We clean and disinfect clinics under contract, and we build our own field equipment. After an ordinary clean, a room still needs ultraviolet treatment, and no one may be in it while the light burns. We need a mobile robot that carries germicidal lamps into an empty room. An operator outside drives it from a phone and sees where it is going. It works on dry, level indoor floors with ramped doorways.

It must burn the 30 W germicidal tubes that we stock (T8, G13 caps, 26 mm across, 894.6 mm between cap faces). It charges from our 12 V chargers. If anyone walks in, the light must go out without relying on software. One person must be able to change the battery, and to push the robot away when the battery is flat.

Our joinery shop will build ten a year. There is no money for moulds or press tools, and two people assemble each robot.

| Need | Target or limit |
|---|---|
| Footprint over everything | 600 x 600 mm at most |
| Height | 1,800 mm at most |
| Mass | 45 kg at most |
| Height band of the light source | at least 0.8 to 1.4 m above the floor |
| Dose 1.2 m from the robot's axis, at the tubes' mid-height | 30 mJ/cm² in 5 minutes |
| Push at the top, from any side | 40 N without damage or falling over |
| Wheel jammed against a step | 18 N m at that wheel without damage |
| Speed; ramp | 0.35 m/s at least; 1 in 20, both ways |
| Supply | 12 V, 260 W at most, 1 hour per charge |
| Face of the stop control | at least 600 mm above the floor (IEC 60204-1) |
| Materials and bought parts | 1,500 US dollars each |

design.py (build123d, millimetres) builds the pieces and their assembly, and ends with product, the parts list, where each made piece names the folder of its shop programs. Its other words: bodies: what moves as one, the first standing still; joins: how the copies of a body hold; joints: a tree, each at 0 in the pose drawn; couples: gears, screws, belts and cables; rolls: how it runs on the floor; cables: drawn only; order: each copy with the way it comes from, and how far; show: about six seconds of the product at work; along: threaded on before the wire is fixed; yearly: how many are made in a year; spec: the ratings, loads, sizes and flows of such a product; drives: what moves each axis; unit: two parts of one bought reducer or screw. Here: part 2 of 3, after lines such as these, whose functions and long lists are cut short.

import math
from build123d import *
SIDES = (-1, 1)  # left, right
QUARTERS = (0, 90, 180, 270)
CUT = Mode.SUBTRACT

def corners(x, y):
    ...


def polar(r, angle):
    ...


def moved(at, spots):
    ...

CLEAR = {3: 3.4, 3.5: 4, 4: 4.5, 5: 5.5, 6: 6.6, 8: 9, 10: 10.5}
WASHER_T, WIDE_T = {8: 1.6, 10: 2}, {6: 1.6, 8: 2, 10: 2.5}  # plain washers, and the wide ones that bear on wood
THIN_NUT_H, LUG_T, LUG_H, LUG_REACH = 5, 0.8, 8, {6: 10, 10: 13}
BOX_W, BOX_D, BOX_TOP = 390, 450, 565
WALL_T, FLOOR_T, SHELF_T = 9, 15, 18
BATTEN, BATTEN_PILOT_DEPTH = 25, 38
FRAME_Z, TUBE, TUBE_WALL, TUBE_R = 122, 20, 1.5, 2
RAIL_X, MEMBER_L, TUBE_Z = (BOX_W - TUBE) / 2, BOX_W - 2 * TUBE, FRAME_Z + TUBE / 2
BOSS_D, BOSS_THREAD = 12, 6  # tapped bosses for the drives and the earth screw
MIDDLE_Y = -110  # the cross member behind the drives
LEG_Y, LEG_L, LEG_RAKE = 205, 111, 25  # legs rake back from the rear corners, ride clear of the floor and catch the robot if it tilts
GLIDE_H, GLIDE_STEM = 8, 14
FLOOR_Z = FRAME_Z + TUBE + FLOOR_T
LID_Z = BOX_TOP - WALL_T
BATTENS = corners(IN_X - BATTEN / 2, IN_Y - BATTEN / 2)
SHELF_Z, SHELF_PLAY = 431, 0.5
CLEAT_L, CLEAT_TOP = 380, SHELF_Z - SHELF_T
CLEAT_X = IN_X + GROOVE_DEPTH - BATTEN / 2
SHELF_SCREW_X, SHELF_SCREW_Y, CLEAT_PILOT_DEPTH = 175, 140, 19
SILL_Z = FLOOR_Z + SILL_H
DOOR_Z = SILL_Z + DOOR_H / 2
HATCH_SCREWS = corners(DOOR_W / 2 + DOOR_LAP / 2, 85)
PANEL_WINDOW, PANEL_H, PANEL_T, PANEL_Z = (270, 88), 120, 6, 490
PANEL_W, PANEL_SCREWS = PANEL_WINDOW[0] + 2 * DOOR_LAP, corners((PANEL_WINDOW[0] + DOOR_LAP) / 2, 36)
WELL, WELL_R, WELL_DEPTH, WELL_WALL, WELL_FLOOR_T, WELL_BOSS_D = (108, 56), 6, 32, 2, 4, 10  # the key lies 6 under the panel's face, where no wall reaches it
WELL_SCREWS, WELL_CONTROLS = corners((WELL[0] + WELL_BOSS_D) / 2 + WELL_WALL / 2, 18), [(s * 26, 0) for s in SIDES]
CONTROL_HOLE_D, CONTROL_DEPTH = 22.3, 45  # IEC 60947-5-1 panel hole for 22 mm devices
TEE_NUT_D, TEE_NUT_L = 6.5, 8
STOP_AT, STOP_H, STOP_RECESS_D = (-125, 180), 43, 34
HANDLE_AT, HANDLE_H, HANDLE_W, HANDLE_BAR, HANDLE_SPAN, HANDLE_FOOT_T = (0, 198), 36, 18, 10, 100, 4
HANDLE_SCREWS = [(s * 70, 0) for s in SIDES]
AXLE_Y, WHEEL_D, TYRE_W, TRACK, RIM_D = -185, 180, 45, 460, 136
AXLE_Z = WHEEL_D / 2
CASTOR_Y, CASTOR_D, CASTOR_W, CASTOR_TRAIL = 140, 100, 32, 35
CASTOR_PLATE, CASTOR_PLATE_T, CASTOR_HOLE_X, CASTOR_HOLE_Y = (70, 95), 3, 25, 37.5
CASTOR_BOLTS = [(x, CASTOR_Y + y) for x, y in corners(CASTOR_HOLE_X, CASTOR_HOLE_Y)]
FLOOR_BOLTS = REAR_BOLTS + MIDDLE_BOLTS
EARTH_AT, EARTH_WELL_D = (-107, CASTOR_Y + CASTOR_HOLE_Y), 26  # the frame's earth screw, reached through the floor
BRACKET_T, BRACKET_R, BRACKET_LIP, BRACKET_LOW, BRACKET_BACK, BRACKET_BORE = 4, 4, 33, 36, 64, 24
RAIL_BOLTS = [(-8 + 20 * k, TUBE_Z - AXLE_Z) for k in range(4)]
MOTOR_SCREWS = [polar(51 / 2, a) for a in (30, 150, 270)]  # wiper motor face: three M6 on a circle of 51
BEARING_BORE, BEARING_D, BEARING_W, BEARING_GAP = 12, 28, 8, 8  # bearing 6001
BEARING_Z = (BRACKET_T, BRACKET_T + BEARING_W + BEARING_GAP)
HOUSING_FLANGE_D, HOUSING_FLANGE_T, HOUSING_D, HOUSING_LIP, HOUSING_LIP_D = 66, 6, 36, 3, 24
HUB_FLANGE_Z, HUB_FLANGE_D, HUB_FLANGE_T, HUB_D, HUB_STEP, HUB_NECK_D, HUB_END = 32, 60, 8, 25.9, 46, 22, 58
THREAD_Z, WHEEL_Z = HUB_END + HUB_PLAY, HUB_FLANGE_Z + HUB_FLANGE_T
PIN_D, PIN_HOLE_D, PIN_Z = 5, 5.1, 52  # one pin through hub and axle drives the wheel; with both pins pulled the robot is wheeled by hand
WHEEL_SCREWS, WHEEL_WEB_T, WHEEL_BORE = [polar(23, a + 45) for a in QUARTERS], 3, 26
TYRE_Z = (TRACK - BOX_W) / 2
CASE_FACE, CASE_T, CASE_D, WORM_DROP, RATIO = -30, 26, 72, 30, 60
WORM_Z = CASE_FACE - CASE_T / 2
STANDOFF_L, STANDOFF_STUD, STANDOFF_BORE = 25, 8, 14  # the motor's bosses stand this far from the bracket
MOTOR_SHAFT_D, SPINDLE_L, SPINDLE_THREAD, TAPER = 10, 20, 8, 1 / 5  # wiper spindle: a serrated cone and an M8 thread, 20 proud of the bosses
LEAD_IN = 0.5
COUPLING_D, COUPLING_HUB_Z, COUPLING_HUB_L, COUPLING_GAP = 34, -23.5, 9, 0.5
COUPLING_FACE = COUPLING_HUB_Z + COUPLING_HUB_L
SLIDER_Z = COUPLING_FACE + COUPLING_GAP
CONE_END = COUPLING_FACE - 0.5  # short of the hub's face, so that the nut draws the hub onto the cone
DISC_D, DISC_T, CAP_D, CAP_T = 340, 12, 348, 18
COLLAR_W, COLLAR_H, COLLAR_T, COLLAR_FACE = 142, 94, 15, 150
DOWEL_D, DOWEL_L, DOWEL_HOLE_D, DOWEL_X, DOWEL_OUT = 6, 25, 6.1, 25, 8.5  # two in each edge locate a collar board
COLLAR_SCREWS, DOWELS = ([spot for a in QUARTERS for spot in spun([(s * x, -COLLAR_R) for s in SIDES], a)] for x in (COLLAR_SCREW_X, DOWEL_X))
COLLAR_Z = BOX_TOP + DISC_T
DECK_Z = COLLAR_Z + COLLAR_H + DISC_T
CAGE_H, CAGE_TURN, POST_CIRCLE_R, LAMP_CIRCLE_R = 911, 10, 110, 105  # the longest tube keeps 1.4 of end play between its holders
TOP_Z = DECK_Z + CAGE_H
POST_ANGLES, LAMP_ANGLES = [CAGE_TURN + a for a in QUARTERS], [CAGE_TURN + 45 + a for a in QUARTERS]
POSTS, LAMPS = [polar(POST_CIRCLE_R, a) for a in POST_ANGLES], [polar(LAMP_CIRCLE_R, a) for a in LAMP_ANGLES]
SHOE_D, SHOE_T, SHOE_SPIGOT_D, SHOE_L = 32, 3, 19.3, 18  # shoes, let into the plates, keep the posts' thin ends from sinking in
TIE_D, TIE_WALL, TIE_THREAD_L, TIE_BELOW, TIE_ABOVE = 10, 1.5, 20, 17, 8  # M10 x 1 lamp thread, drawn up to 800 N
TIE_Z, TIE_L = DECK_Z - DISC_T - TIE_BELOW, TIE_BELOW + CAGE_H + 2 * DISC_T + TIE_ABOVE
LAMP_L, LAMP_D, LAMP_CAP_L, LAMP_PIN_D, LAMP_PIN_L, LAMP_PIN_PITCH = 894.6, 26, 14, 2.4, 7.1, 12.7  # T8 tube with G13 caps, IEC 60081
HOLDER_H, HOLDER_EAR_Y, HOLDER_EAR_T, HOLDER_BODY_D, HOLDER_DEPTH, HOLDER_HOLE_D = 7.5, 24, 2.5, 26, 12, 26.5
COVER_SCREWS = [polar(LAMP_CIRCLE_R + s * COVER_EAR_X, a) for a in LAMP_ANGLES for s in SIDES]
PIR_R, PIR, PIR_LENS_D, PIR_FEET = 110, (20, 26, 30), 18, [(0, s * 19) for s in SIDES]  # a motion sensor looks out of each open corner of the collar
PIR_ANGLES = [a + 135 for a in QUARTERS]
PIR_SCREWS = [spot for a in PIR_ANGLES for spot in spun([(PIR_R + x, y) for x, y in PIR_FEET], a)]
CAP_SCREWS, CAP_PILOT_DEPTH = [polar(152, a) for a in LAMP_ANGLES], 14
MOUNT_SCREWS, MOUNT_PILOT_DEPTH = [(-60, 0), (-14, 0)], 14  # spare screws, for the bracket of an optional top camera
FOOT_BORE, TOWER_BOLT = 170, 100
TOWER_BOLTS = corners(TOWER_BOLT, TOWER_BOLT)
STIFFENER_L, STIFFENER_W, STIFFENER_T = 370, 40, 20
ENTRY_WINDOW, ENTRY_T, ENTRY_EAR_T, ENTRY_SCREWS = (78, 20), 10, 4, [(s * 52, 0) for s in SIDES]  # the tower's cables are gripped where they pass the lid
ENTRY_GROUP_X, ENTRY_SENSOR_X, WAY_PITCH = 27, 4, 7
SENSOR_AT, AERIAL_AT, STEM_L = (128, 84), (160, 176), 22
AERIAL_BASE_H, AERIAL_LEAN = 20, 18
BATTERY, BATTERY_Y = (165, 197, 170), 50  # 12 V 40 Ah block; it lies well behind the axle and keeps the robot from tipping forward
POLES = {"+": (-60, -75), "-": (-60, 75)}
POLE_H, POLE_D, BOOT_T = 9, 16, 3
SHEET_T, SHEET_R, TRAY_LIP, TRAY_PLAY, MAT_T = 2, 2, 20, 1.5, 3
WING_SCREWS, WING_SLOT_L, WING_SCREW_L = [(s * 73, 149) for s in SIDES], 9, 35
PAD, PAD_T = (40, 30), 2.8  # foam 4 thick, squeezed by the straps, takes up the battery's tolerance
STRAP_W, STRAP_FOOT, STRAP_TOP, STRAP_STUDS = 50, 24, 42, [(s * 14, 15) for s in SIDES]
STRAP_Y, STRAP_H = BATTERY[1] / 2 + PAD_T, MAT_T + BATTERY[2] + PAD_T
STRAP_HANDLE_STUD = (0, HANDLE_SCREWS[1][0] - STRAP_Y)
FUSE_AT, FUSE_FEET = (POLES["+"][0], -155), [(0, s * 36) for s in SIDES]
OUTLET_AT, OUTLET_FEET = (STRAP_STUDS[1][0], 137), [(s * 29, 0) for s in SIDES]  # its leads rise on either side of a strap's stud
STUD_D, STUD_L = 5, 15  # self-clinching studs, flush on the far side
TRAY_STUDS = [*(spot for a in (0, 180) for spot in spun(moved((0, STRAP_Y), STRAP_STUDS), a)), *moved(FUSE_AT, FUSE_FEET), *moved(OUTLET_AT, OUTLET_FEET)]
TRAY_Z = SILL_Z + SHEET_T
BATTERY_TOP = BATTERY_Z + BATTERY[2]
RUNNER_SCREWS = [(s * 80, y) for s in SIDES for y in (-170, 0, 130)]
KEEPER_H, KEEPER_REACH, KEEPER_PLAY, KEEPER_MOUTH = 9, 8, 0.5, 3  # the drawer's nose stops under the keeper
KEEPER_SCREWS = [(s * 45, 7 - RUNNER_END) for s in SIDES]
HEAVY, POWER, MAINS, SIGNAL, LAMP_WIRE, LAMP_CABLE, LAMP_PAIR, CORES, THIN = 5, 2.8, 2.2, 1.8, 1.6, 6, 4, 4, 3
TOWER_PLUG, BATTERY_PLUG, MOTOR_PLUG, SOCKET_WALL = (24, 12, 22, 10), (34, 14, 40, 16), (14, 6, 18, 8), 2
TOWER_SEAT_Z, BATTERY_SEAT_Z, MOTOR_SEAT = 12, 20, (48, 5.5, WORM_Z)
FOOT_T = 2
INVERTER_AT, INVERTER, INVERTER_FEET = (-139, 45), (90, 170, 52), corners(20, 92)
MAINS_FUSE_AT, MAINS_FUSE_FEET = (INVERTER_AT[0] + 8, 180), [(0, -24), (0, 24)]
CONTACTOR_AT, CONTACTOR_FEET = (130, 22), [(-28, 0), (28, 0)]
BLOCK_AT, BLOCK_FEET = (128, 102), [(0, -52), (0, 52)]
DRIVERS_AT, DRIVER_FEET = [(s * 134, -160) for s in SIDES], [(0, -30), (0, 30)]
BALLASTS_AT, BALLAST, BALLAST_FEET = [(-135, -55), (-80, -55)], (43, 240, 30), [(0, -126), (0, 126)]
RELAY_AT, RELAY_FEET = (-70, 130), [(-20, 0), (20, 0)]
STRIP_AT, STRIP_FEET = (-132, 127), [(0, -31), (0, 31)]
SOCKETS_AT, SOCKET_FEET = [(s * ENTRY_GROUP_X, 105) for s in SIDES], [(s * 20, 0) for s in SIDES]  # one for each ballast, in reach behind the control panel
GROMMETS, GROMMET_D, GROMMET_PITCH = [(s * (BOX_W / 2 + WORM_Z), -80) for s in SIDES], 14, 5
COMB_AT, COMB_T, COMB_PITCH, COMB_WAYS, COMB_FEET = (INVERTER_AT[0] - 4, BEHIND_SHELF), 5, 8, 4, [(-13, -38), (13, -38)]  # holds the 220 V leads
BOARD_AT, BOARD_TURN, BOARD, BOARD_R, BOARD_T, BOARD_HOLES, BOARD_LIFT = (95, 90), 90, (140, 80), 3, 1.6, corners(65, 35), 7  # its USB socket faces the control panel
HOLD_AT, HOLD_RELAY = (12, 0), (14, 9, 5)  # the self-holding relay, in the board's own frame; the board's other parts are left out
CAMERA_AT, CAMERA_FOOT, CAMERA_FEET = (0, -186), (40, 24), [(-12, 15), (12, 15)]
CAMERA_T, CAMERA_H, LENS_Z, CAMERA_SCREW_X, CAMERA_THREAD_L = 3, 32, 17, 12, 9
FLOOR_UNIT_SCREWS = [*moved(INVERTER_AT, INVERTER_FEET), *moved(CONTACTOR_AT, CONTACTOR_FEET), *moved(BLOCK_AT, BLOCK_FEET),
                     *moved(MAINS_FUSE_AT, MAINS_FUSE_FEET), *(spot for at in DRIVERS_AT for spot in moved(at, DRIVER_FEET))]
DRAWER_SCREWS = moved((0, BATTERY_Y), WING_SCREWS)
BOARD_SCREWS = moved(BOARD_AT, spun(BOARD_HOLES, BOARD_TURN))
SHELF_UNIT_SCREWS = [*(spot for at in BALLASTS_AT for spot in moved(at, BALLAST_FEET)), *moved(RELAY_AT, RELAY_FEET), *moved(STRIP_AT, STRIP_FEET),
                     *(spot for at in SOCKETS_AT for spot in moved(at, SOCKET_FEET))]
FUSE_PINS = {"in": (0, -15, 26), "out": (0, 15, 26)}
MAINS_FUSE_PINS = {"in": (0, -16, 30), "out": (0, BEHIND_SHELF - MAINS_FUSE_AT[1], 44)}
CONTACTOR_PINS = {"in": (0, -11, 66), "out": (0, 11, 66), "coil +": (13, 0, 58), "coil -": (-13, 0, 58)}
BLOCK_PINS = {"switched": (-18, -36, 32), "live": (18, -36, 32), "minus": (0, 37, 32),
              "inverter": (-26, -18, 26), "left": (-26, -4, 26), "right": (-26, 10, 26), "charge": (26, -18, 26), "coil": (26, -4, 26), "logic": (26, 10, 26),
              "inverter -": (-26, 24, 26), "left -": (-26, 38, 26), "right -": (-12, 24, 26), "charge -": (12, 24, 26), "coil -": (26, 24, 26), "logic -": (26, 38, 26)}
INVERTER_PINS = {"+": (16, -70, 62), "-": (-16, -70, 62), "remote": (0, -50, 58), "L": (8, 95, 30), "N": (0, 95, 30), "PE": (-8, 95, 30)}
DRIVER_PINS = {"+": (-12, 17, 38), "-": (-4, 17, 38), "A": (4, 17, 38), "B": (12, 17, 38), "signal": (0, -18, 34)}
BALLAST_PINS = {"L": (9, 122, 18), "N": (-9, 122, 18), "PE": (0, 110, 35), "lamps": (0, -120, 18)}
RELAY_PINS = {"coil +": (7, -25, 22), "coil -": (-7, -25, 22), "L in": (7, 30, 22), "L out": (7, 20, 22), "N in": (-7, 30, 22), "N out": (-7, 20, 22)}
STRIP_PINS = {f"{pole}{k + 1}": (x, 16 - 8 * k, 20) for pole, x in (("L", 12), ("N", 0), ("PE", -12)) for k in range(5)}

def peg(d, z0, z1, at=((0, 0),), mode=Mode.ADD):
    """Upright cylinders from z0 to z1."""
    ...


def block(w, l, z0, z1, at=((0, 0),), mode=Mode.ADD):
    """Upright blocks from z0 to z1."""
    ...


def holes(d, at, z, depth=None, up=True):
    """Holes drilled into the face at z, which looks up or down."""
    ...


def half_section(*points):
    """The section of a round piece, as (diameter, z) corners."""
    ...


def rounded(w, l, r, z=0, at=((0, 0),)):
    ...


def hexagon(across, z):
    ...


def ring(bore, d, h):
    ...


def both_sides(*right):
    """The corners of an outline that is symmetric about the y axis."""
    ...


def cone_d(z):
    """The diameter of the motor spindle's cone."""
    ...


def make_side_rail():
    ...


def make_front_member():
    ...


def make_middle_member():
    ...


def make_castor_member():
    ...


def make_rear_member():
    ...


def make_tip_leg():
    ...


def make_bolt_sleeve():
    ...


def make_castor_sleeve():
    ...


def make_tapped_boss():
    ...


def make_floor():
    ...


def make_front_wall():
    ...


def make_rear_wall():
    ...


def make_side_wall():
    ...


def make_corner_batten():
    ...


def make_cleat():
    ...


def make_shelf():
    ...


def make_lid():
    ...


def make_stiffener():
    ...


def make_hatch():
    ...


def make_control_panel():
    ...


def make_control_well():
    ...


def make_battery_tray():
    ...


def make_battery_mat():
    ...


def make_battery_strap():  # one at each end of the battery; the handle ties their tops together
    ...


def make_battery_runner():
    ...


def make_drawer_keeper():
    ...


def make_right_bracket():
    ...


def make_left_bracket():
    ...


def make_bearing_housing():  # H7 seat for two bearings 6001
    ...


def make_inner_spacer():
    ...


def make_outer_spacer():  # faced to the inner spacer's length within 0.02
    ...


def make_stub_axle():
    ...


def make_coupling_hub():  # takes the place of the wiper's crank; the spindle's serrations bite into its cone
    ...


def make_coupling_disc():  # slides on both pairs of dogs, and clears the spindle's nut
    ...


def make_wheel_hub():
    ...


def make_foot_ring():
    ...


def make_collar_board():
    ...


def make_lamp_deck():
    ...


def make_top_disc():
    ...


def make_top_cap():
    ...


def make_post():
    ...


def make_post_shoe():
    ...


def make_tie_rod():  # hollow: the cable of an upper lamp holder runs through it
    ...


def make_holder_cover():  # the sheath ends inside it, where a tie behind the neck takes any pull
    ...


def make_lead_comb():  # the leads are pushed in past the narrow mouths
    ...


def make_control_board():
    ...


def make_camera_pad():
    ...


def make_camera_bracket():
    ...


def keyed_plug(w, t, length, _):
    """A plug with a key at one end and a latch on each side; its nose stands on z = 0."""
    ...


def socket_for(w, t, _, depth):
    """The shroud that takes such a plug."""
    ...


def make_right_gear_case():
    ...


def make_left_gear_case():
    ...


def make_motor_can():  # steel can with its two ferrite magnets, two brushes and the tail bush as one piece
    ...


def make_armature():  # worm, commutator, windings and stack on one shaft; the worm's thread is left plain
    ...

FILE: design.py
def make_worm_wheel():  # an acetal wheel on the steel spindle, drawn as one piece without teeth or serrations
    back, end = CASE_FACE - CASE_T + 0.5, SPINDLE_L - STANDOFF_L
    with BuildPart() as wheel:
        revolve(half_section((0, back), (MOTOR_SHAFT_D, back), (MOTOR_SHAFT_D, COUPLING_HUB_Z), (cone_d(CONE_END), CONE_END), (SPINDLE_THREAD, CONE_END),
                             (SPINDLE_THREAD, end - LEAD_IN), (SPINDLE_THREAD - 2 * LEAD_IN, end), (0, end)), Axis.Z)
        peg(50, WORM_Z - 6, WORM_Z + 6)
        peg(18, WORM_Z - 7.9, WORM_Z + 7.9)
    return wheel.part


def make_standoff():
    with BuildPart() as standoff:
        extrude(hexagon(10, 0), -STANDOFF_L)
        peg(6, -STANDOFF_L - STANDOFF_STUD, -STANDOFF_L)
        holes(6, [(0, 0)], 0, STANDOFF_BORE)
    return standoff.part


def make_drive_pin():  # a sprung ball sinks into the shank on the way through, and springs out behind the hub; its spring is left out
    grip, ring_r, ball_r, proud = -HUB_NECK_D, 9, 1.25, 0.6
    with BuildPart() as pin:
        revolve(half_section((0, grip - 5), (PIN_D - 2, grip - 5), (PIN_D, grip - 3), (PIN_D, 0), (8, 0), (8, 6), (0, 6)), Axis.Z)
        with Locations((PIN_D / 2 + proud - ball_r, 0, grip - ball_r)):
            Sphere(ball_r, rotation=(0, 0, 180))
        with Locations(Location((0, 0, 3 + ring_r), (90, 0, 0))):
            Torus(ring_r, 1, rotation=(0, 0, 90))
    return pin.part


def make_tyre():
    half = TYRE_W / 2
    with BuildPart() as tyre:
        with BuildSketch(Plane.XZ) as section:
            with Locations(((WHEEL_D + RIM_D) / 4, 0)):
                Rectangle((WHEEL_D - RIM_D) / 2, TYRE_W)
            fillet(section.vertices().group_by(Axis.X)[-1], 10)
            chamfer(section.vertices().group_by(Axis.X)[0], 3)
            with Locations(*[(WHEEL_D / 2, k * half / 3) for k in (-1, 0, 1)]):
                Rectangle(3, 2, mode=CUT)
        revolve(axis=Axis.Z)
    return tyre.part


def make_wheel_centre():
    half, web = TYRE_W / 2, WHEEL_Z - TYRE_Z
    with BuildPart() as centre:
        revolve(half_section((WHEEL_BORE, web), (RIM_D - 8, web), (RIM_D - 6, 3 - half), (RIM_D + 2, 1 - half), (RIM_D + 4, 1 - half), (RIM_D, 3 - half), (RIM_D, half - 3), (RIM_D + 4, half - 1),
                             (RIM_D + 2, half - 1), (RIM_D - 6, half - 3), (RIM_D - 8, web + WHEEL_WEB_T), (WHEEL_BORE, web + WHEEL_WEB_T)), Axis.Z)
        holes(CLEAR[5], WHEEL_SCREWS, web)
    return centre.part


def make_castor_plate():
    under = FRAME_Z - CASTOR_PLATE_T
    with BuildPart() as plate:
        extrude(rounded(*CASTOR_PLATE, 8, under), CASTOR_PLATE_T)
        revolve(half_section((0, under), (66, under), (62, under - 6), (14, under - 6), (14, under - 12.2), (34, under - 12.2), (34, under - 15), (0, under - 15)), Axis.Z)
        holes(CLEAR[8], corners(CASTOR_HOLE_X, CASTOR_HOLE_Y), FRAME_Z)
    return plate.part


def make_castor_fork():
    crown, inside, hub = FRAME_Z - CASTOR_PLATE_T - 6.05, CASTOR_W / 2 + 3.1, (CASTOR_TRAIL, CASTOR_D / 2)
    with BuildPart() as fork:
        with BuildSketch(Plane.XZ) as cheek:
            Polygon((-22, crown - 6), (CASTOR_TRAIL - 8, hub[1] - 8), (CASTOR_TRAIL + 12, hub[1] - 8), (CASTOR_TRAIL + 8, crown - 30), (22, crown - 6), align=None)
            fillet(cheek.vertices().group_by(Axis.Y)[0], 7)
        extrude(amount=inside + 2.5, both=True)
        block(2 * CASTOR_D, 2 * inside, 0, crown - 6, mode=CUT)
        peg(64, crown - 6, crown)
        Hole(7.05)
        with Locations(Location((hub[0], 0, hub[1]), (90, 0, 0))):
            peg(12, -inside, inside)
            peg(13, inside + 2.5, inside + 7.5)
            peg(13, -inside - 7.5, -inside - 2.5)
    return fork.part


def make_castor_wheel():
    half = CASTOR_W / 2
    with BuildPart() as wheel:
        peg(CASTOR_D, -half, half)
        fillet(wheel.edges().filter_by(GeomType.CIRCLE), 6)
        for z in (-half, half):
            holes(70, [(0, 0)], z, 8)
        peg(26, -half - 3, half + 3)
        Hole(6.05)
    return wheel.part


def make_uv_lamp():
    with BuildPart() as glass:
        peg(LAMP_D, LAMP_CAP_L, LAMP_L - LAMP_CAP_L)
        peg(LAMP_D - 2, LAMP_CAP_L, LAMP_L - LAMP_CAP_L, mode=CUT)
    return glass.part


def make_lamp_cap():
    with BuildPart() as cap:
        revolve(half_section((0, 0), (LAMP_D - 3, 0), (LAMP_D, 1.5), (LAMP_D, LAMP_CAP_L), (0, LAMP_CAP_L)), Axis.Z)
        peg(LAMP_PIN_D, -LAMP_PIN_L, 0, [(0, s * LAMP_PIN_PITCH / 2) for s in SIDES])
    return cap.part


def make_lamp_holder():
    """G13 twist-lock holder: the pins slide in along x and lock after a quarter turn."""
    with BuildPart() as holder:
        with BuildSketch():
            SlotOverall(2 * HOLDER_EAR_Y + 14, 14, rotation=90)
        extrude(amount=HOLDER_EAR_T)
        peg(34, 0, HOLDER_H)
        peg(LAMP_PIN_PITCH + LAMP_PIN_D, 0.2, HOLDER_H, mode=CUT)
        peg(LAMP_PIN_PITCH - LAMP_PIN_D, 0, HOLDER_H)
        block(26, LAMP_PIN_D + 0.4, 0.2, HOLDER_H, [(6, 0)], CUT)
        peg(HOLDER_BODY_D, -HOLDER_DEPTH, 0)
        holes(CLEAR[3], [(0, s * HOLDER_EAR_Y) for s in SIDES], HOLDER_EAR_T)
    return holder.part


# Electrical units inside the box and on its rear wall

def feet(spots, screw=3.5):
    """A unit's mounting flange, with its screw holes."""
    w, l = (2 * max(abs(spot[k]) for spot in spots) + 12 for k in (0, 1))
    extrude(rounded(w, l, 3), FOOT_T)
    holes(CLEAR[screw], spots, FOOT_T)


def studs(pins, d, base):
    for x, y, z in pins:
        peg(d, base, z, [(x, y)])


def make_battery():
    w, l, h = BATTERY
    with BuildPart() as battery:
        extrude(rounded(w, l, 5), h - 22)
        extrude(rounded(w - 2, l - 2, 4, h - 22), 2)
        extrude(rounded(w, l, 5, h - 20), 20)
        peg(POLE_D, h, h + POLE_H, POLES.values())  # each pole with its lug and M6 bolt
    return battery.part


def make_battery_pad():
    with BuildPart() as pad:
        block(*PAD, 0, PAD_T)
    return pad.part


def make_pole_boot():
    with BuildPart() as boot:
        peg(POLE_D + 2 * BOOT_T, 0, POLE_H + BOOT_T)
        fillet(boot.edges().sort_by(Axis.Z)[-1], BOOT_T)
        peg(POLE_D - 0.6, 0, POLE_H, mode=CUT)
        Hole(HEAVY / 2 + 0.5)
    return boot.part


def make_inverter():
    w, l, h = INVERTER
    with BuildPart() as inverter:
        feet(INVERTER_FEET)
        block(w, l, 0, h)
        block(6, l, 8, 11, [(s * w / 2, 0) for s in SIDES], CUT)
        block(3, l - 40, h - 4, h, [(x, 20) for x in range(-36, 37, 8)], CUT)
        studs([INVERTER_PINS["+"], INVERTER_PINS["-"]], 12, h)
        studs([INVERTER_PINS["remote"]], 8, h - 4)
        block(26, 10, 22, 38, [(0, l / 2 + 5)])
        block(6, 4, 26, 34, [(x, l / 2 + 2) for x in (31, 39)])  # test and reset of the residual current device
    return inverter.part


def make_main_fuse():
    with BuildPart() as holder:
        feet(FUSE_FEET, STUD_D)
        extrude(rounded(24, 54, 4), 16)
        block(12, 16, 16, 22)
        studs(FUSE_PINS.values(), 8, 16)
    return holder.part


def make_mains_fuse():
    length, height = -2 * MAINS_FUSE_PINS["in"][1], MAINS_FUSE_PINS["out"][2]
    with BuildPart() as holder:
        feet(MAINS_FUSE_FEET)
        block(10, length, 0, height)
        peg(9, height, height + 8, [(0, -9)])
    return holder.part


def make_contactor():
    with BuildPart() as contactor:
        feet(CONTACTOR_FEET)
        peg(40, 0, 52)
        studs([CONTACTOR_PINS["in"], CONTACTOR_PINS["out"]], 8, 52)
        studs([CONTACTOR_PINS["coil +"], CONTACTOR_PINS["coil -"]], 4, 52)
    return contactor.part


def make_fuse_block():
    with BuildPart() as fuses:
        feet(BLOCK_FEET)
        extrude(rounded(64, 90, 4), 22)
        studs(BLOCK_PINS.values(), 7, 22)
        block(18, 5, 22, 34, [(s * 11, y) for s in SIDES for y in (-18, -4, 10)])
    return fuses.part


def make_motor_driver():
    with BuildPart() as driver:
        feet(DRIVER_FEET)
        block(50, 50, 0, 24)
        block(4, 50, 3, 18, [(x, 0) for x in range(-18, 19, 6)], CUT)
        block(34, 10, 24, DRIVER_PINS["+"][2], [(0, DRIVER_PINS["+"][1])])
        block(18, 6, 24, DRIVER_PINS["signal"][2], [DRIVER_PINS["signal"][:2]])
        block(10, 10, 24, 28, [(s * 16, -2) for s in SIDES])
        peg(10, 24, 37)
    return driver.part


def make_ballast():
    w, l, h = BALLAST
    with BuildPart() as ballast:
        block(w, l, 0, h)
        fillet(ballast.edges().filter_by(Axis.Y).group_by(Axis.Z)[-1], 3)
        feet(BALLAST_FEET)
        block(CLEAR[3.5], 8, 0, FOOT_T, moved((0, -4), BALLAST_FEET[:1]), CUT)  # the front foot slides out from under its screw
        block(28, 2, 13, 23, [(0, l / 2 + 1)])
        studs([BALLAST_PINS["PE"]], 5, h)
    return ballast.part


def make_lamp_relay():
    with BuildPart() as relay:
        feet(RELAY_FEET)
        block(28, 70, 0, 20)
        block(22, 28, 20, 55)
        studs(RELAY_PINS.values(), 6, 20)
    return relay.part


def make_holding_relay():
    w, l, h = HOLD_RELAY
    with BuildPart() as relay:
        block(w, l, 0, h)
    return relay.part


def make_mains_terminal():
    with BuildPart() as strip:
        feet(STRIP_FEET)
        block(38, 48, 0, 18)
        studs(STRIP_PINS.values(), 5, 18)
    return strip.part


def floor_socket(plug, seat, spots, screw):
    """An upright socket on two feet."""
    with BuildPart() as socket:
        feet(spots, screw)
        block(plug[0] + 2 * SOCKET_WALL, plug[1] + 2 * SOCKET_WALL, 0, seat)
        with Locations((0, 0, seat)):
            socket_for(*plug)
    return socket.part


def make_tower_socket():
    return floor_socket(TOWER_PLUG, TOWER_SEAT_Z, SOCKET_FEET, 3.5)


def make_battery_socket():
    return floor_socket(BATTERY_PLUG, BATTERY_SEAT_Z, OUTLET_FEET, STUD_D)


def make_cable_entry():  # its two halves and their rubber inserts are drawn as one piece
    with BuildPart() as entry:
        extrude(rounded(2 * ENTRY_SCREWS[1][0] + 16, ENTRY_WINDOW[1] + 8, 4), ENTRY_EAR_T)
        block(*ENTRY_WINDOW, 0, ENTRY_T)
        for x, y in corners(ENTRY_GROUP_X, WAY_PITCH / 2):
            holes(LAMP_PAIR, [(x + s * WAY_PITCH, y) for s in SIDES], ENTRY_T)
            holes(LAMP_WIRE, [(x, y)], ENTRY_T)
        holes(THIN, [(s * ENTRY_SENSOR_X, 0) for s in SIDES], ENTRY_T)
        holes(CLEAR[5], ENTRY_SCREWS, ENTRY_T)
    return entry.part


def make_camera():
    with BuildPart() as camera:
        block(36, 14, -13, 13, [(0, -7)])
        with Locations(Rot(90, 0, 0)):
            peg(12, 14, 24)
            peg(3, 0, CAMERA_THREAD_L, [(s * CAMERA_SCREW_X, 0) for s in SIDES], CUT)
    return camera.part


def control_body():
    """The threaded barrel and the contact block that every 22 mm device has behind the panel."""
    peg(22, -14, 0)
    block(16, 14, -CONTROL_DEPTH, -14)
    peg(29, 0, 4)


def make_stop_button():
    with BuildPart() as button:
        control_body()
        revolve(half_section((0, 4), (20, 4), (20, STOP_H - 15), (40, STOP_H - 13), (40, STOP_H - 7), (30, STOP_H - 2), (0, STOP_H)), Axis.Z)
    return button.part


def make_key_switch():
    with BuildPart() as switch:
        control_body()
        peg(20, 4, 12)
        block(2.5, 20, 12, 32)
    return switch.part


def make_charge_socket():
    with BuildPart() as socket:
        control_body()
        peg(22, 4, 12)
        for x, d in ((-4, 2.5), (4, 3.5)):  # sunk contacts of two sizes: the battery is always on them
            holes(d, [(x, 0)], 12, 10)
    return socket.part


# Fittings on collar, lamp deck, lid and frame

def make_motion_sensor():
    """It looks along x through its domed lens."""
    with BuildPart() as sensor:
        feet(PIR_FEET, 3)
        extrude(rounded(*PIR[:2], 2), PIR[2])
        with Locations((PIR[0] / 2, 0, PIR[2] - PIR_LENS_D / 2 - 2)):
            Sphere(PIR_LENS_D / 2, rotation=(0, 90, 0))
    return sensor.part


def make_handle():
    with BuildPart() as handle:
        with BuildSketch(Plane.XZ):
            RectangleRounded(HANDLE_SPAN + 2 * HANDLE_BAR, 2 * HANDLE_H, 2 * HANDLE_BAR)
            RectangleRounded(HANDLE_SPAN, 2 * (HANDLE_H - HANDLE_BAR), HANDLE_BAR, mode=CUT)
            Rectangle(2 * HANDLE_SPAN, HANDLE_H, align=(Align.CENTER, Align.MAX), mode=CUT)
        extrude(amount=HANDLE_W / 2 - 1, both=True)
        fillet([edge for edge in handle.edges() if abs(edge.center().Y) > 1 and edge.center().Z > 1], 3)
        foot_l = HANDLE_SCREWS[1][0] + 8 - HANDLE_SPAN / 2 + 1
        extrude(rounded(foot_l, HANDLE_W, 3, at=[(s * (HANDLE_SPAN / 2 - 1 + foot_l / 2), 0) for s in SIDES]), HANDLE_FOOT_T)
        holes(CLEAR[5], HANDLE_SCREWS, HANDLE_FOOT_T)
    return handle.part


def make_leg_glide():
    with BuildPart() as glide:
        block(TUBE, TUBE, -GLIDE_H, 0)
        fillet(glide.edges().group_by(Axis.Z)[0], GLIDE_H - 2)
        extrude(rounded(TUBE - 2 * TUBE_WALL, TUBE - 2 * TUBE_WALL, TUBE_R - TUBE_WALL), GLIDE_STEM)
    return glide.part


def make_uv_sensor():
    with BuildPart() as sensor:
        revolve(half_section((0, -STEM_L), (10, -STEM_L), (10, 0), (22, 0), (20, 6), (10, 10), (0, 10)), Axis.Z)
        with Locations(Location((0, 0, 7), (0, -40, 0))):
            peg(8, 0, 16)
    return sensor.part


def make_aerial_base():
    with BuildPart() as base:
        revolve(half_section((0, -STEM_L), (10, -STEM_L), (10, 0), (32, 0), (30, 12), (16, AERIAL_BASE_H), (0, AERIAL_BASE_H)), Axis.Z)
    return base.part


def make_aerial():
    with BuildPart() as aerial:
        with Locations(Location((0, 0, 4), (0, -AERIAL_LEAN, 0))):
            peg(10, 0, 38)
        fillet(aerial.edges().sort_by(Axis.Z)[-1], 3)
        peg(13, 0, 8)
    return aerial.part


# Standard parts

def make_washer(d):
    return ring(*{8: (8.4, 16), 10: (10.5, 20)}[d], WASHER_T[d])


def make_wide_washer(d):
    return ring({6: 6.4, 8: 8.4, 10: 10.5}[d], 3 * d, WIDE_T[d])


def make_lug(d):
    """Ring terminal with its barrel bent up."""
    with BuildPart() as lug:
        peg(d + 6, 0, LUG_T)
        block(LUG_REACH[d], 3, 0, LUG_T, [(LUG_REACH[d] / 2, 0)])
        peg(3.6, 0, LUG_H, [(LUG_REACH[d], 0)])
        Hole(d / 2 + 0.2)
    return lug.part


def make_grommet():
    with BuildPart() as grommet:
        revolve(half_section((0, -FLOOR_T - 3), (GROMMET_D - 1, -FLOOR_T - 3), (GROMMET_D + 1.6, -FLOOR_T), (GROMMET_D, -FLOOR_T), (GROMMET_D, 0), (GROMMET_D + 5, 0), (GROMMET_D + 5, 2), (0, 2)), Axis.Z)
        holes(POWER, [(s * GROMMET_PITCH / 2, 0) for s in SIDES], 2)
    return grommet.part


def make_nut(d, across, h, insert=0):
    with BuildPart() as nut:
        extrude(hexagon(across, 0), h)
        if insert:
            revolve(half_section((0, h), (0.94 * across, h), (0.8 * across, h + insert), (0, h + insert)), Axis.Z)
        Hole(d / 2)
    return nut.part


def make_bolt(d, length, across, h):
    with BuildPart() as bolt:
        extrude(hexagon(across, 0), h)
        peg(d, -length, 0)
    return bolt.part


def make_socket_screw(d, length, head, h, key, crown):
    with BuildPart() as screw:
        revolve(half_section((0, -length), (d, -length), (d, 0), (head, 0), (head, h - crown), (head - 2 * crown, h), (0, h)), Axis.Z)
        extrude(hexagon(key, h), -h / 2, mode=CUT)
    return screw.part


def cross_recess(d, z):
    block(d, d / 5, z - d / 3, z, mode=CUT)
    block(d / 5, d, z - d / 3, z, mode=CUT)


def make_pan_screw(d, length, head, h, point=True):
    tip = [(0.2 * d, -length), (d, 0.8 * d - length)] if point else [(d, -length)]
    with BuildPart() as screw:
        revolve(half_section((0, -length), *tip, (d, 0), (head, 0), (head, 0.55 * h), (0.68 * head, h), (0, h)), Axis.Z)
        cross_recess(d, h)
    return screw.part


def make_wood_screw(d, length):
    with BuildPart() as screw:
        revolve(half_section((0, -length), (0.08 * d, -length), (d, 1.2 * d - length), (d, -d / 2), (2 * d, 0), (0, 0)), Axis.Z)
        cross_recess(d, 0)
    return screw.part


def make_wing_screw():
    with BuildPart() as screw:
        revolve(half_section((0, -WING_SCREW_L), (4, -WING_SCREW_L), (5, LEAD_IN - WING_SCREW_L), (5, 0), (10, 0), (8, 6.5), (0, 6.5)), Axis.Z)
        with BuildSketch(Plane.XZ):
            Polygon(*both_sides((4, 2), (12.5, 8), (11, 13), (7, 13), (3, 6)), align=None)
        extrude(amount=1, both=True)
    return screw.part


def make_stud():
    with BuildPart() as stud:
        peg(STUD_D, 0, STUD_L)
        chamfer(stud.edges().sort_by(Axis.Z)[-1], 0.6)
    return stud.part


def make_dowel():
    with BuildPart() as dowel:
        peg(DOWEL_D, -DOWEL_OUT, DOWEL_L - DOWEL_OUT)
        chamfer(dowel.edges().filter_by(GeomType.CIRCLE), 2 * LEAD_IN)
    return dowel.part


def flanged_bush(bore, d, length, flange, t):
    with BuildPart() as bush:
        revolve(half_section((bore, -length), (d, -length), (d, 0), (flange, 0), (flange, t), (bore, t)), Axis.Z)
    return bush.part


# Places

def facing(at, way, x=None):
    return Location(Plane(at, x_dir=x, z_dir=way))


def upright(spots, z):
    return [Pos(x, y, z) for x, y in spots]


def inverted(spots, z):
    return [Location((x, y, z), (180, 0, 0)) for x, y in spots]


def wall_place(angle, reach):
    """A wall that stands on the floor with its outer face this far out; at angle 0 it is the front."""
    return Rot(0, 0, angle) * facing((0, -reach, FLOOR_Z), (0, 1, 0), (-1, 0, 0))


def behind(z):
    """On the outside of the rear wall, looking out."""
    return facing((0, BOX_D / 2, z), (0, 1, 0), (-1, 0, 0))


LEGS = [Location((s * RAIL_X, LEG_Y, FRAME_Z), (LEG_RAKE, 0, 0)) for s in SIDES]
DRIVES = [facing((s * BOX_W / 2, AXLE_Y, AXLE_Z), (s, 0, 0), (0, s, 0)) for s in SIDES]
WORMS = [facing((s * (BOX_W / 2 + WORM_Z), AXLE_Y, AXLE_Z - WORM_DROP), (0, 1, 0), (1, 0, 0)) for s in SIDES]
RAIL_BOLT_PLACES = [drive * Pos(s * x, y, 0) for s, drive in zip(SIDES, DRIVES) for x, y in RAIL_BOLTS]
REAR_SCREWS = [behind(DOOR_Z) * Pos(x, y, 0) for x, y in HATCH_SCREWS] + [behind(PANEL_Z) * Pos(x, y, 0) for x, y in PANEL_SCREWS]
WELL_PLACES = [behind(PANEL_Z) * Pos(x, y, -WELL_DEPTH) for x, y in WELL_CONTROLS]  # charge socket, key switch
STOP_PLACE = Location((*STOP_AT, BOX_TOP), (0, 0, 90))
MOTOR_PLUGS = [drive * facing((s * MOTOR_SEAT[0], *MOTOR_SEAT[1:]), (s, 0, 0), (0, 0, 1)) for s, drive in zip(SIDES, DRIVES)]
DRAWER = Pos(0, BATTERY_Y, TRAY_Z)
STRAPS = [DRAWER * Rot(0, 0, a) * Pos(0, STRAP_Y, 0) for a in (0, 180)]

HANDLE_STUDS = [strap * Pos(*STRAP_HANDLE_STUD, STRAP_H) for strap in STRAPS]
PIRS = [Location((*polar(PIR_R, a), COLLAR_Z), (0, 0, a)) for a in PIR_ANGLES]
LOWER_HOLDERS = [Location((x, y, DECK_Z), (0, 0, a)) for (x, y), a in zip(LAMPS, LAMP_ANGLES)]
UPPER_HOLDERS = [place * Pos(0, 0, CAGE_H) * Rot(180, 0, 0) for place in LOWER_HOLDERS]
TIE_ENDS = inverted(POSTS, DECK_Z - DISC_T) + upright(POSTS, TOP_Z + DISC_T)
PADS = [strap * place for strap in STRAPS for place in (Pos(0, -STRAP_TOP / 2 - PAD_T, STRAP_H - PAD_T), facing((0, 0, STRAP_H / 2), (0, -1, 0), (1, 0, 0)))]
SHOES = upright(POSTS, DECK_Z - SHOE_T) + inverted(POSTS, TOP_Z + SHOE_T)
ROD_LUGS = [end * Pos(0, 0, WIDE_T[10] + THIN_NUT_H) * Rot(0, 0, 180 - a) for end, a in zip(TIE_ENDS, POST_ANGLES)]
FRAME_LUG = Location((*EARTH_AT, FRAME_Z + TUBE), (0, 0, 180))
STEM_ENDS = inverted([SENSOR_AT], DECK_Z - DISC_T) + inverted([AERIAL_AT], LID_Z)
BOARD_Z = SHELF_Z + BOARD_LIFT
CAMERA_PLACE = Pos(*CAMERA_AT, SHELF_Z + MAT_T)
FLIP = Rot(180, 0, 0)
TEE_NUTS = [*(place * Pos(0, 0, -WALL_T) * FLIP for place in REAR_SCREWS), *inverted(DRAWER_SCREWS, FLOOR_Z - FLOOR_T), *inverted(moved(HANDLE_AT, HANDLE_SCREWS), LID_Z), *upright(ENTRY_SCREWS, BOX_TOP)]

if __name__ == "__main__":
    side_rail, bolt_sleeve, castor_sleeve, boss = make_side_rail(), make_bolt_sleeve(), make_castor_sleeve(), make_tapped_boss()
    side_wall, corner_batten, cleat, stiffener = make_side_wall(), make_corner_batten(), make_cleat(), make_stiffener()
    housing, inner_spacer, outer_spacer, axle, hub = make_bearing_housing(), make_inner_spacer(), make_outer_spacer(), make_stub_axle(), make_wheel_hub()
    coupling_hub, coupling_disc, standoff, drive_pin = make_coupling_hub(), make_coupling_disc(), make_standoff(), make_drive_pin()
    can, armature, worm_wheel, tyre, centre = make_motor_can(), make_armature(), make_worm_wheel(), make_tyre(), make_wheel_centre()
    collar_board, post, tie_rod, lamp, lamp_cap, holder = make_collar_board(), make_post(), make_tie_rod(), make_uv_lamp(), make_lamp_cap(), make_lamp_holder()
    driver, ballast, shoe, cover, motion_sensor, dowel = make_motor_driver(), make_ballast(), make_post_shoe(), make_holder_cover(), make_motion_sensor(), make_dowel()
    tower_socket, tower_plug, motor_plug = make_tower_socket(), keyed_plug(*TOWER_PLUG), keyed_plug(*MOTOR_PLUG)
    strap, boot, pad, stud, wing_screw = make_battery_strap(), make_pole_boot(), make_battery_pad(), make_stud(), make_wing_screw()
    leg, glide, handle = make_tip_leg(), make_leg_glide(), make_handle()
    inner_ring, outer_ring = ring(BEARING_BORE, 17.1, BEARING_W), ring(17.2, BEARING_D, BEARING_W)  # without balls and seals
    tee_nut = flanged_bush(5, TEE_NUT_D, TEE_NUT_L, 17, 1.2)  # without its prongs
    grommet, rod_bush, rod_lug, board_spacer, panel_nut = make_grommet(), flanged_bush(5.4, TIE_D - 2 * TIE_WALL, 8, TIE_D, 1), make_lug(10), ring(3.2, 7, BOARD_LIFT), make_nut(22, 25, 4)
    washer8, washer10, wide6, wide8, wide10 = make_washer(8), make_washer(10), make_wide_washer(6), make_wide_washer(8), make_wide_washer(10)
    nut5, nut6, nut8 = make_nut(5, 8, 4.7, 1.5), make_nut(6, 10, 5.2, 1.8), make_nut(8, 13, 6.8, 2.4)
    plain_nut8, thin_nut10 = make_nut(8, 13, 6.8), make_nut(10, 16, THIN_NUT_H)
    bolt6x12, bolt6x45, bolt6x55, bolt8x50 = make_bolt(6, 12, 10, 4), make_bolt(6, 45, 10, 4), make_bolt(6, 55, 10, 4), make_bolt(8, 50, 13, 5.3)
    cap6x20, cap5x12, button5x16 = make_socket_screw(6, 20, 10, 6, 5, 0.5), make_socket_screw(5, 12, 8.5, 5, 4, 0.4), make_socket_screw(5, 16, 9.5, 2.75, 3, 2.2)
    pan35x13, pan35x16, pan35x19 = (make_pan_screw(3.5, length, 6.6, 2.9) for length in (13, 16, 19))
    pan29x9, pan29x19, pan3x10 = make_pan_screw(2.9, 9.5, 5.5, 2.4), make_pan_screw(2.9, 19, 5.5, 2.4), make_pan_screw(3, 10, 5.6, 2.4, point=False)
    wood4x45, wood3x35, wood3x25 = make_wood_screw(4, 45), make_wood_screw(3, 35), make_wood_screw(3, 25)

    assembly = Compound(children=[
        *[Pos(s * RAIL_X, 0, TUBE_Z) * Rot(0, 0, 90) * side_rail for s in SIDES],  # Side rail
        Pos(0, (TUBE - BOX_D) / 2, TUBE_Z) * make_front_member(),  # Front member-1
        Pos(0, MIDDLE_Y, TUBE_Z) * make_middle_member(),  # Middle member-1
        Pos(0, CASTOR_Y - CASTOR_HOLE_Y, TUBE_Z) * make_castor_member(),  # Castor member-1
        Pos(0, CASTOR_Y + CASTOR_HOLE_Y, TUBE_Z) * make_rear_member(),  # Rear member-1
        *[place * FLIP * boss for place in RAIL_BOLT_PLACES + [FRAME_LUG]],  # Tapped boss
        *[place * bolt_sleeve for place in upright(FLOOR_BOLTS, FRAME_Z)],  # Bolt sleeve
        *[place * castor_sleeve for place in upright(CASTOR_BOLTS, FRAME_Z)],  # Castor sleeve
        *[place * Pos(0, 0, -LEG_L / 2) * Rot(0, 90, 0) * leg for place in LEGS],  # Tip leg
        *[place * Pos(0, 0, -LEG_L) * glide for place in LEGS],  # Leg glide
        Pos(0, 0, FLOOR_Z - FLOOR_T) * make_floor(),  # Floor-1
        *[place * corner_batten for place in upright(BATTENS, FLOOR_Z)],  # Corner batten
        *[place * wood4x45 for place in inverted(BATTENS, FLOOR_Z - FLOOR_T)],  # Batten screw
        wall_place(0, BOX_D / 2) * make_front_wall(),  # Front wall-1
        wall_place(180, BOX_D / 2) * make_rear_wall(),  # Rear wall-1
        *[wall_place(s * 90, BOX_W / 2) * side_wall for s in SIDES],  # Side wall
        *[Location((s * CLEAT_X, 0, CLEAT_TOP - BATTEN / 2), (0, 0, 90 - 90 * s)) * cleat for s in SIDES],  # Cleat
        *[place * tee_nut for place in TEE_NUTS],  # Tee nut
        behind(DOOR_Z) * make_hatch(),  # Hatch-1
        behind(PANEL_Z) * make_control_panel(),  # Control panel-1
        *[place * Pos(0, 0, PANEL_T) * button5x16 for place in REAR_SCREWS[:4]],  # Hatch screw
        *[place * Pos(0, 0, PANEL_T) * button5x16 for place in REAR_SCREWS[4:]],  # Panel screw
        behind(PANEL_Z) * make_control_well(),  # Control well-1
        *[behind(PANEL_Z) * place * pan35x16 for place in upright(WELL_SCREWS, PANEL_T)],  # Well screw
        WELL_PLACES[0] * make_charge_socket(),  # Charge socket-1
        WELL_PLACES[1] * make_key_switch(),  # Key switch-1
        STOP_PLACE * make_stop_button(),  # Stop button-1
        *[place * Pos(0, 0, -t) * FLIP * panel_nut for place, t in zip([*WELL_PLACES, STOP_PLACE], (WELL_FLOOR_T, WELL_FLOOR_T, PANEL_T))],  # Panel nut
        *[place * wide6 for place in upright(FLOOR_BOLTS, FLOOR_Z)],  # Floor washer
        *[place * bolt6x45 for place in upright(FLOOR_BOLTS, FLOOR_Z + WIDE_T[6])],  # Floor bolt
        *[place * nut6 for place in inverted(FLOOR_BOLTS, FRAME_Z)],  # Floor nut
        FRAME_LUG * make_lug(6),  # Frame lug-1
        FRAME_LUG * Pos(0, 0, LUG_T) * bolt6x12,  # Earth screw-1
        Pos(0, CASTOR_Y, 0) * make_castor_plate(),  # Castor plate-1
        Pos(0, CASTOR_Y, 0) * make_castor_fork(),  # Castor fork-1
        Location((CASTOR_TRAIL, CASTOR_Y, CASTOR_D / 2), (90, 0, 0)) * make_castor_wheel(),  # Castor wheel-1
        *[place * bolt8x50 for place in inverted(CASTOR_BOLTS, FRAME_Z - CASTOR_PLATE_T)],  # Castor bolt
        *[place * wide8 for place in upright(CASTOR_BOLTS, FLOOR_Z)],  # Castor washer
        *[place * nut8 for place in upright(CASTOR_BOLTS, FLOOR_Z + WIDE_T[8])],  # Castor nut

        DRIVES[0] * make_left_bracket(),  # Left bracket-1
        DRIVES[1] * make_right_bracket(),  # Right bracket-1
        DRIVES[0] * make_left_gear_case(),  # Left gear case-1
        DRIVES[1] * make_right_gear_case(),  # Right gear case-1
        *[place * can for place in WORMS],  # Motor can
        *[place * armature for place in WORMS],  # Armature
        *[drive * worm_wheel for drive in DRIVES],  # Worm wheel
        *[place * motor_plug for place in MOTOR_PLUGS],  # Motor plug
        *[drive * Pos(x, y, 0) * standoff for drive in DRIVES for x, y in MOTOR_SCREWS],  # Motor stand-off
        *[drive * Pos(0, 0, BRACKET_T) * housing for drive in DRIVES],  # Bearing housing
        *[drive * Pos(x, y, BRACKET_T + HOUSING_FLANGE_T) * cap6x20 for drive in DRIVES for x, y in MOTOR_SCREWS],  # Motor screw
        *[drive * Pos(0, 0, z) * outer_ring for drive in DRIVES for z in BEARING_Z],  # Bearing outer ring
        *[drive * Pos(0, 0, z) * inner_ring for drive in DRIVES for z in BEARING_Z],  # Bearing inner ring
        *[drive * Pos(0, 0, BEARING_Z[0] + BEARING_W) * outer_spacer for drive in DRIVES],  # Outer spacer
        *[drive * Pos(0, 0, BEARING_Z[0] + BEARING_W) * inner_spacer for drive in DRIVES],  # Inner spacer
        *[drive * axle for drive in DRIVES],  # Stub axle
        *[drive * coupling_hub for drive in DRIVES],  # Coupling hub
        *[drive * Pos(0, 0, COUPLING_FACE) * plain_nut8 for drive in DRIVES],  # Spindle nut
        *[drive * Pos(0, 0, SLIDER_Z) * coupling_disc for drive in DRIVES],  # Coupling disc
        *[drive * hub for drive in DRIVES],  # Wheel hub
        *[drive * Location((0, HUB_NECK_D / 2, PIN_Z), (-90, 0, 0)) * drive_pin for drive in DRIVES],  # Drive pin
        *[drive * Pos(0, 0, THREAD_Z) * washer8 for drive in DRIVES],  # Axle washer
        *[drive * Pos(0, 0, THREAD_Z + WASHER_T[8]) * nut8 for drive in DRIVES],  # Axle nut
        *[drive * Pos(0, 0, TYRE_Z) * centre for drive in DRIVES],  # Wheel centre
        *[drive * Pos(0, 0, TYRE_Z) * tyre for drive in DRIVES],  # Tyre
        *[drive * Pos(x, y, WHEEL_Z + WHEEL_WEB_T) * cap5x12 for drive in DRIVES for x, y in WHEEL_SCREWS],  # Wheel screw
        *[place * Pos(0, 0, BRACKET_T) * bolt6x12 for place in RAIL_BOLT_PLACES],  # Rail bolt

        Pos(0, 0, FLOOR_Z) * make_battery_runner(),  # Battery runner-1
        *[place * wood3x25 for place in inverted(RUNNER_SCREWS, FLOOR_Z - FLOOR_T)],  # Runner screw
        Pos(0, 0, SILL_Z) * make_drawer_keeper(),  # Drawer keeper-1
        *[place * pan35x19 for place in upright(KEEPER_SCREWS, SILL_Z + KEEPER_H)],  # Keeper screw
        Pos(0, BATTERY_Y, SILL_Z) * make_battery_tray(),  # Battery tray-1
        *[place * wing_screw for place in upright(DRAWER_SCREWS, TRAY_Z)],  # Wing screw
        DRAWER * make_battery_mat(),  # Battery mat-1
        DRAWER * Pos(0, 0, MAT_T) * make_battery(),  # Battery-1
        *[place * boot for place in upright(moved((0, BATTERY_Y), POLES.values()), BATTERY_TOP)],  # Pole boot
        *[place * strap for place in STRAPS],  # Battery strap
        *[place * pad for place in PADS],  # Battery pad
        DRAWER * Location((0, 0, STRAP_H + SHEET_T), (0, 0, 90)) * handle,  # Handle-1
        DRAWER * Pos(*FUSE_AT) * make_main_fuse(),  # Main fuse-1
        DRAWER * Pos(*OUTLET_AT) * make_battery_socket(),  # Battery socket-1
        DRAWER * Pos(*OUTLET_AT, BATTERY_SEAT_Z) * keyed_plug(*BATTERY_PLUG),  # Battery plug-1
        *[place * stud for place in [DRAWER * spot for spot in upright(TRAY_STUDS, -SHEET_T)] + HANDLE_STUDS],  # Drawer stud
        *[place * nut5 for place in [DRAWER * spot for spot in upright(TRAY_STUDS, FOOT_T)] + [spot * Pos(0, 0, SHEET_T + HANDLE_FOOT_T) for spot in HANDLE_STUDS]],  # Drawer nut

        Pos(*INVERTER_AT, FLOOR_Z) * make_inverter(),  # Inverter-1
        Pos(*MAINS_FUSE_AT, FLOOR_Z) * make_mains_fuse(),  # Lamp fuse-1
        Pos(*CONTACTOR_AT, FLOOR_Z) * make_contactor(),  # Contactor-1
        Pos(*BLOCK_AT, FLOOR_Z) * make_fuse_block(),  # Fuse block-1
        *[place * driver for place in upright(DRIVERS_AT, FLOOR_Z)],  # Motor driver
        *[place * pan35x13 for place in upright(FLOOR_UNIT_SCREWS, FLOOR_Z + FOOT_T)],  # Floor unit screw
        *[place * grommet for place in upright(GROMMETS, FLOOR_Z)],  # Grommet

        Pos(0, 0, CLEAT_TOP) * make_shelf(),  # Shelf-1
        *[place * wood3x35 for place in upright(corners(SHELF_SCREW_X, SHELF_SCREW_Y), SHELF_Z)],  # Shelf screw
        Pos(*COMB_AT, CLEAT_TOP - COMB_T) * make_lead_comb(),  # Lead comb-1
        *[place * pan35x16 for place in inverted(moved(COMB_AT, COMB_FEET), CLEAT_TOP - COMB_T)],  # Comb screw
        *[place * ballast for place in upright(BALLASTS_AT, SHELF_Z)],  # Ballast
        Pos(*RELAY_AT, SHELF_Z) * make_lamp_relay(),  # Lamp relay-1
        Pos(*STRIP_AT, SHELF_Z) * make_mains_terminal(),  # Mains terminal-1
        *[place * tower_socket for place in upright(SOCKETS_AT, SHELF_Z)],  # Tower socket
        *[place * tower_plug for place in upright(SOCKETS_AT, SHELF_Z + TOWER_SEAT_Z)],  # Tower plug
        *[place * pan35x13 for place in upright(SHELF_UNIT_SCREWS, SHELF_Z + FOOT_T)],  # Shelf unit screw
        *[place * board_spacer for place in upright(BOARD_SCREWS, SHELF_Z)],  # Board spacer
        Location((*BOARD_AT, BOARD_Z), (0, 0, BOARD_TURN)) * make_control_board(),  # Control board-1
        Location((*BOARD_AT, BOARD_Z + BOARD_T), (0, 0, BOARD_TURN)) * Pos(*HOLD_AT, 0) * make_holding_relay(),  # Holding relay-1
        *[place * pan29x19 for place in upright(BOARD_SCREWS, BOARD_Z + BOARD_T)],  # Board screw
        Pos(*CAMERA_AT, SHELF_Z) * make_camera_pad(),  # Camera pad-1
        CAMERA_PLACE * make_camera_bracket(),  # Camera bracket-1
        *[CAMERA_PLACE * place * pan35x16 for place in upright(CAMERA_FEET, CAMERA_T)],  # Bracket screw
        CAMERA_PLACE * Pos(0, 0, LENS_Z) * make_camera(),  # Camera-1
        *[CAMERA_PLACE * facing((s * CAMERA_SCREW_X, CAMERA_T, LENS_Z), (0, 1, 0)) * pan3x10 for s in SIDES],  # Camera screw

        Pos(0, 0, LID_Z) * make_lid(),  # Lid-1
        *[place * wood4x45 for place in upright(BATTENS, BOX_TOP)],  # Lid screw
        *[Pos(0, s * TOWER_BOLT, LID_Z - STIFFENER_T / 2) * stiffener for s in SIDES],  # Stiffener
        Pos(0, 0, LID_Z) * FLIP * make_cable_entry(),  # Cable entry-1
        *[place * button5x16 for place in inverted(ENTRY_SCREWS, LID_Z - ENTRY_EAR_T)],  # Entry screw
        Pos(*HANDLE_AT, BOX_TOP) * handle,  # Handle-2
        *[place * button5x16 for place in upright(moved(HANDLE_AT, HANDLE_SCREWS), BOX_TOP + HANDLE_FOOT_T)],  # Handle screw
        Pos(*AERIAL_AT, BOX_TOP) * make_aerial_base(),  # Aerial base-1
        Pos(*AERIAL_AT, BOX_TOP + AERIAL_BASE_H) * make_aerial(),  # Aerial-1
        Pos(0, 0, BOX_TOP) * make_foot_ring(),  # Foot ring-1
        *[place * wide6 for place in upright(TOWER_BOLTS, COLLAR_Z) + inverted(TOWER_BOLTS, LID_Z - STIFFENER_T)],  # Tower washer
        *[place * bolt6x55 for place in upright(TOWER_BOLTS, COLLAR_Z + WIDE_T[6])],  # Tower bolt
        *[place * nut6 for place in inverted(TOWER_BOLTS, LID_Z - STIFFENER_T - WIDE_T[6])],  # Tower nut
        *[Rot(0, 0, a) * facing((0, -COLLAR_FACE, COLLAR_Z + COLLAR_H / 2), (0, 1, 0), (-1, 0, 0)) * collar_board for a in QUARTERS],  # Collar board
        *[place * wood3x35 for place in inverted(COLLAR_SCREWS, BOX_TOP)],  # Foot screw
        *[place * dowel for place in upright(DOWELS, COLLAR_Z) + inverted(DOWELS, COLLAR_Z + COLLAR_H)],  # Dowel
        *[place * motion_sensor for place in PIRS],  # Motion sensor
        *[place * pan29x9 for place in upright(PIR_SCREWS, COLLAR_Z + FOOT_T)],  # Sensor screw
        Pos(0, 0, DECK_Z - DISC_T) * make_lamp_deck(),  # Lamp deck-1
        *[place * wood3x35 for place in upright(COLLAR_SCREWS, DECK_Z)],  # Deck screw
        Pos(*SENSOR_AT, DECK_Z) * make_uv_sensor(),  # UV sensor-1
        *[place * washer10 for place in STEM_ENDS],  # Stem washer
        *[place * Pos(0, 0, WASHER_T[10]) * thin_nut10 for place in STEM_ENDS],  # Stem nut
        *[place * shoe for place in SHOES],  # Post shoe
        *[place * post for place in upright(POSTS, DECK_Z)],  # Post
        *[place * tie_rod for place in upright(POSTS, TIE_Z)],  # Tie rod
        *[place * wide10 for place in TIE_ENDS],  # Tie washer
        *[place * Pos(0, 0, WIDE_T[10]) * thin_nut10 for place in TIE_ENDS],  # Tie nut
        *[place * rod_lug for place in ROD_LUGS],  # Rod lug
        *[place * Pos(0, 0, LUG_T) * washer10 for place in ROD_LUGS],  # Lug washer
        *[place * Pos(0, 0, LUG_T + WASHER_T[10]) * thin_nut10 for place in ROD_LUGS],  # Jam nut
        *[place * rod_bush for place in inverted(POSTS, TIE_Z) + upright(POSTS, TIE_Z + TIE_L)],  # Rod bush
        Pos(0, 0, TOP_Z) * make_top_disc(),  # Top disc-1
        Pos(0, 0, TOP_Z + DISC_T) * make_top_cap(),  # Top cap-1
        *[place * wood3x25 for place in inverted(CAP_SCREWS, TOP_Z)],  # Cap screw
        *[place * pan35x13 for place in upright(MOUNT_SCREWS, TOP_Z + DISC_T + CAP_T)],  # Mount screw
        *[place * holder for place in LOWER_HOLDERS + UPPER_HOLDERS],  # Lamp holder
        *[place * Pos(0, s * HOLDER_EAR_Y, HOLDER_EAR_T) * pan29x9 for place in LOWER_HOLDERS + UPPER_HOLDERS for s in SIDES],  # Holder screw
        *[place * Pos(0, 0, -DISC_T) * FLIP * cover for place in LOWER_HOLDERS],  # Holder cover
        *[place * pan29x9 for place in inverted(COVER_SCREWS, DECK_Z - DISC_T - HOLDER_EAR_T)],  # Cover screw
        *[place * Pos(0, 0, HOLDER_H) * lamp for place in LOWER_HOLDERS],  # UV lamp
        *[place * Pos(0, 0, HOLDER_H) * end * lamp_cap for place in LOWER_HOLDERS for end in (Pos(0, 0, 0), Pos(0, 0, LAMP_L) * FLIP)],  # Lamp cap
    ])


# The product

def copies(name, *numbers):
    return [f"{name}-{n}" for n in numbers]


def run(name, last, first=1):
    return copies(name, *range(first, last + 1))


def of_drive(k, name, each=1):
    """The copies of a piece in the left (0) or right (1) drive."""
    return run(name, (k + 1) * each, k * each + 1)


def put(names, way, travel):
    return {"put": [names] if isinstance(names, str) else names, "from": list(way), "travel": travel}


def made(name, material, finish, **more):
    return {name: {"folder": name.lower().replace(" ", "_"), "material": material, "finish": finish, **more}}


def unit(what, finish, material, grams, **more):
    return {"bought": what, "finish": finish, "material": material, "grams": grams, **more}


def thread(male, d, pitch, start, end):
    return {"male": male, "d": d, "pitch": pitch, "from": list(start), "to": list(end)}


UP, DOWN, FRONT, REAR = (0, 0, 1), (0, 0, -1), (0, -1, 0), (0, 1, 0)
ALONG_LEG = (0, *polar(1, LEG_RAKE - 90))
HANDS = ("left", "right")
OLIVE, GREY, DULL = "#706e4e paint", "#a4a8a8 paint", "#85877c paint"
MOTOR = "wiper motor 12 V 50 W with worm gearbox 60:1, three M6 on 51, serrated taper spindle with M8 thread"
WHEEL, CASTOR = "wheel 180 x 45, solid rubber tyre on an aluminium centre, 4 holes on 46", "swivel castor 100 x 32, plate 95 x 70, 70 kg"
LAMP, AERIAL = "germicidal UV-C lamp T8 G13 220 V 30 W", "2.4 GHz stub aerial on a bulkhead base"
CASE_THREADS = [thread(False, 6, 1, (x, y, -STANDOFF_L), (x, y, -STANDOFF_L - STANDOFF_STUD - 1)) for x, y in MOTOR_SCREWS]
SPINDLE = [thread(True, SPINDLE_THREAD, 1.25, (0, 0, CONE_END), (0, 0, SPINDLE_L - STANDOFF_L))]
BARREL, STEM = [thread(True, 22, 1, (0, 0, 0), (0, 0, -14))], [thread(True, 10, 1, (0, 0, 0), (0, 0, -STEM_L))]

PIECES = {
    **made("Side rail", "mild steel S235", OLIVE), **made("Front member", "mild steel S235", OLIVE), **made("Middle member", "mild steel S235", OLIVE), **made("Castor member", "mild steel S235", OLIVE),
    **made("Rear member", "mild steel S235", OLIVE), **made("Tip leg", "mild steel S235", OLIVE), **made("Bolt sleeve", "mild steel S235", OLIVE), **made("Castor sleeve", "mild steel S235", OLIVE),
    **made("Tapped boss", "mild steel S235", OLIVE, threads=[thread(False, BOSS_THREAD, 1, (0, 0, 0), (0, 0, TUBE))]),  # thread and ends stay bare
    **made("Floor", "plywood", OLIVE), **made("Front wall", "plywood", OLIVE, inside="black paint"), **made("Rear wall", "plywood", OLIVE), **made("Side wall", "plywood", OLIVE), **made("Lid", "plywood", OLIVE),  # the vent's edges are black
    **made("Hatch", "plywood", OLIVE), **made("Shelf", "plywood", "plywood"), **made("Corner batten", "pine", "pine"), **made("Cleat", "pine", "pine"), **made("Stiffener", "pine", "pine"),
    **made("Control panel", "plywood", OLIVE), **made("Battery tray", "aluminium 5052-H32", "aluminium"), **made("Battery strap", "aluminium 5052-H32", "aluminium"),
    **made("Battery mat", "rubber EPDM", "black rubber"), **made("Camera pad", "rubber EPDM", "black rubber"), **made("Camera bracket", "PETG", "black plastic"), **made("Control board", "FR4", "green plastic"),
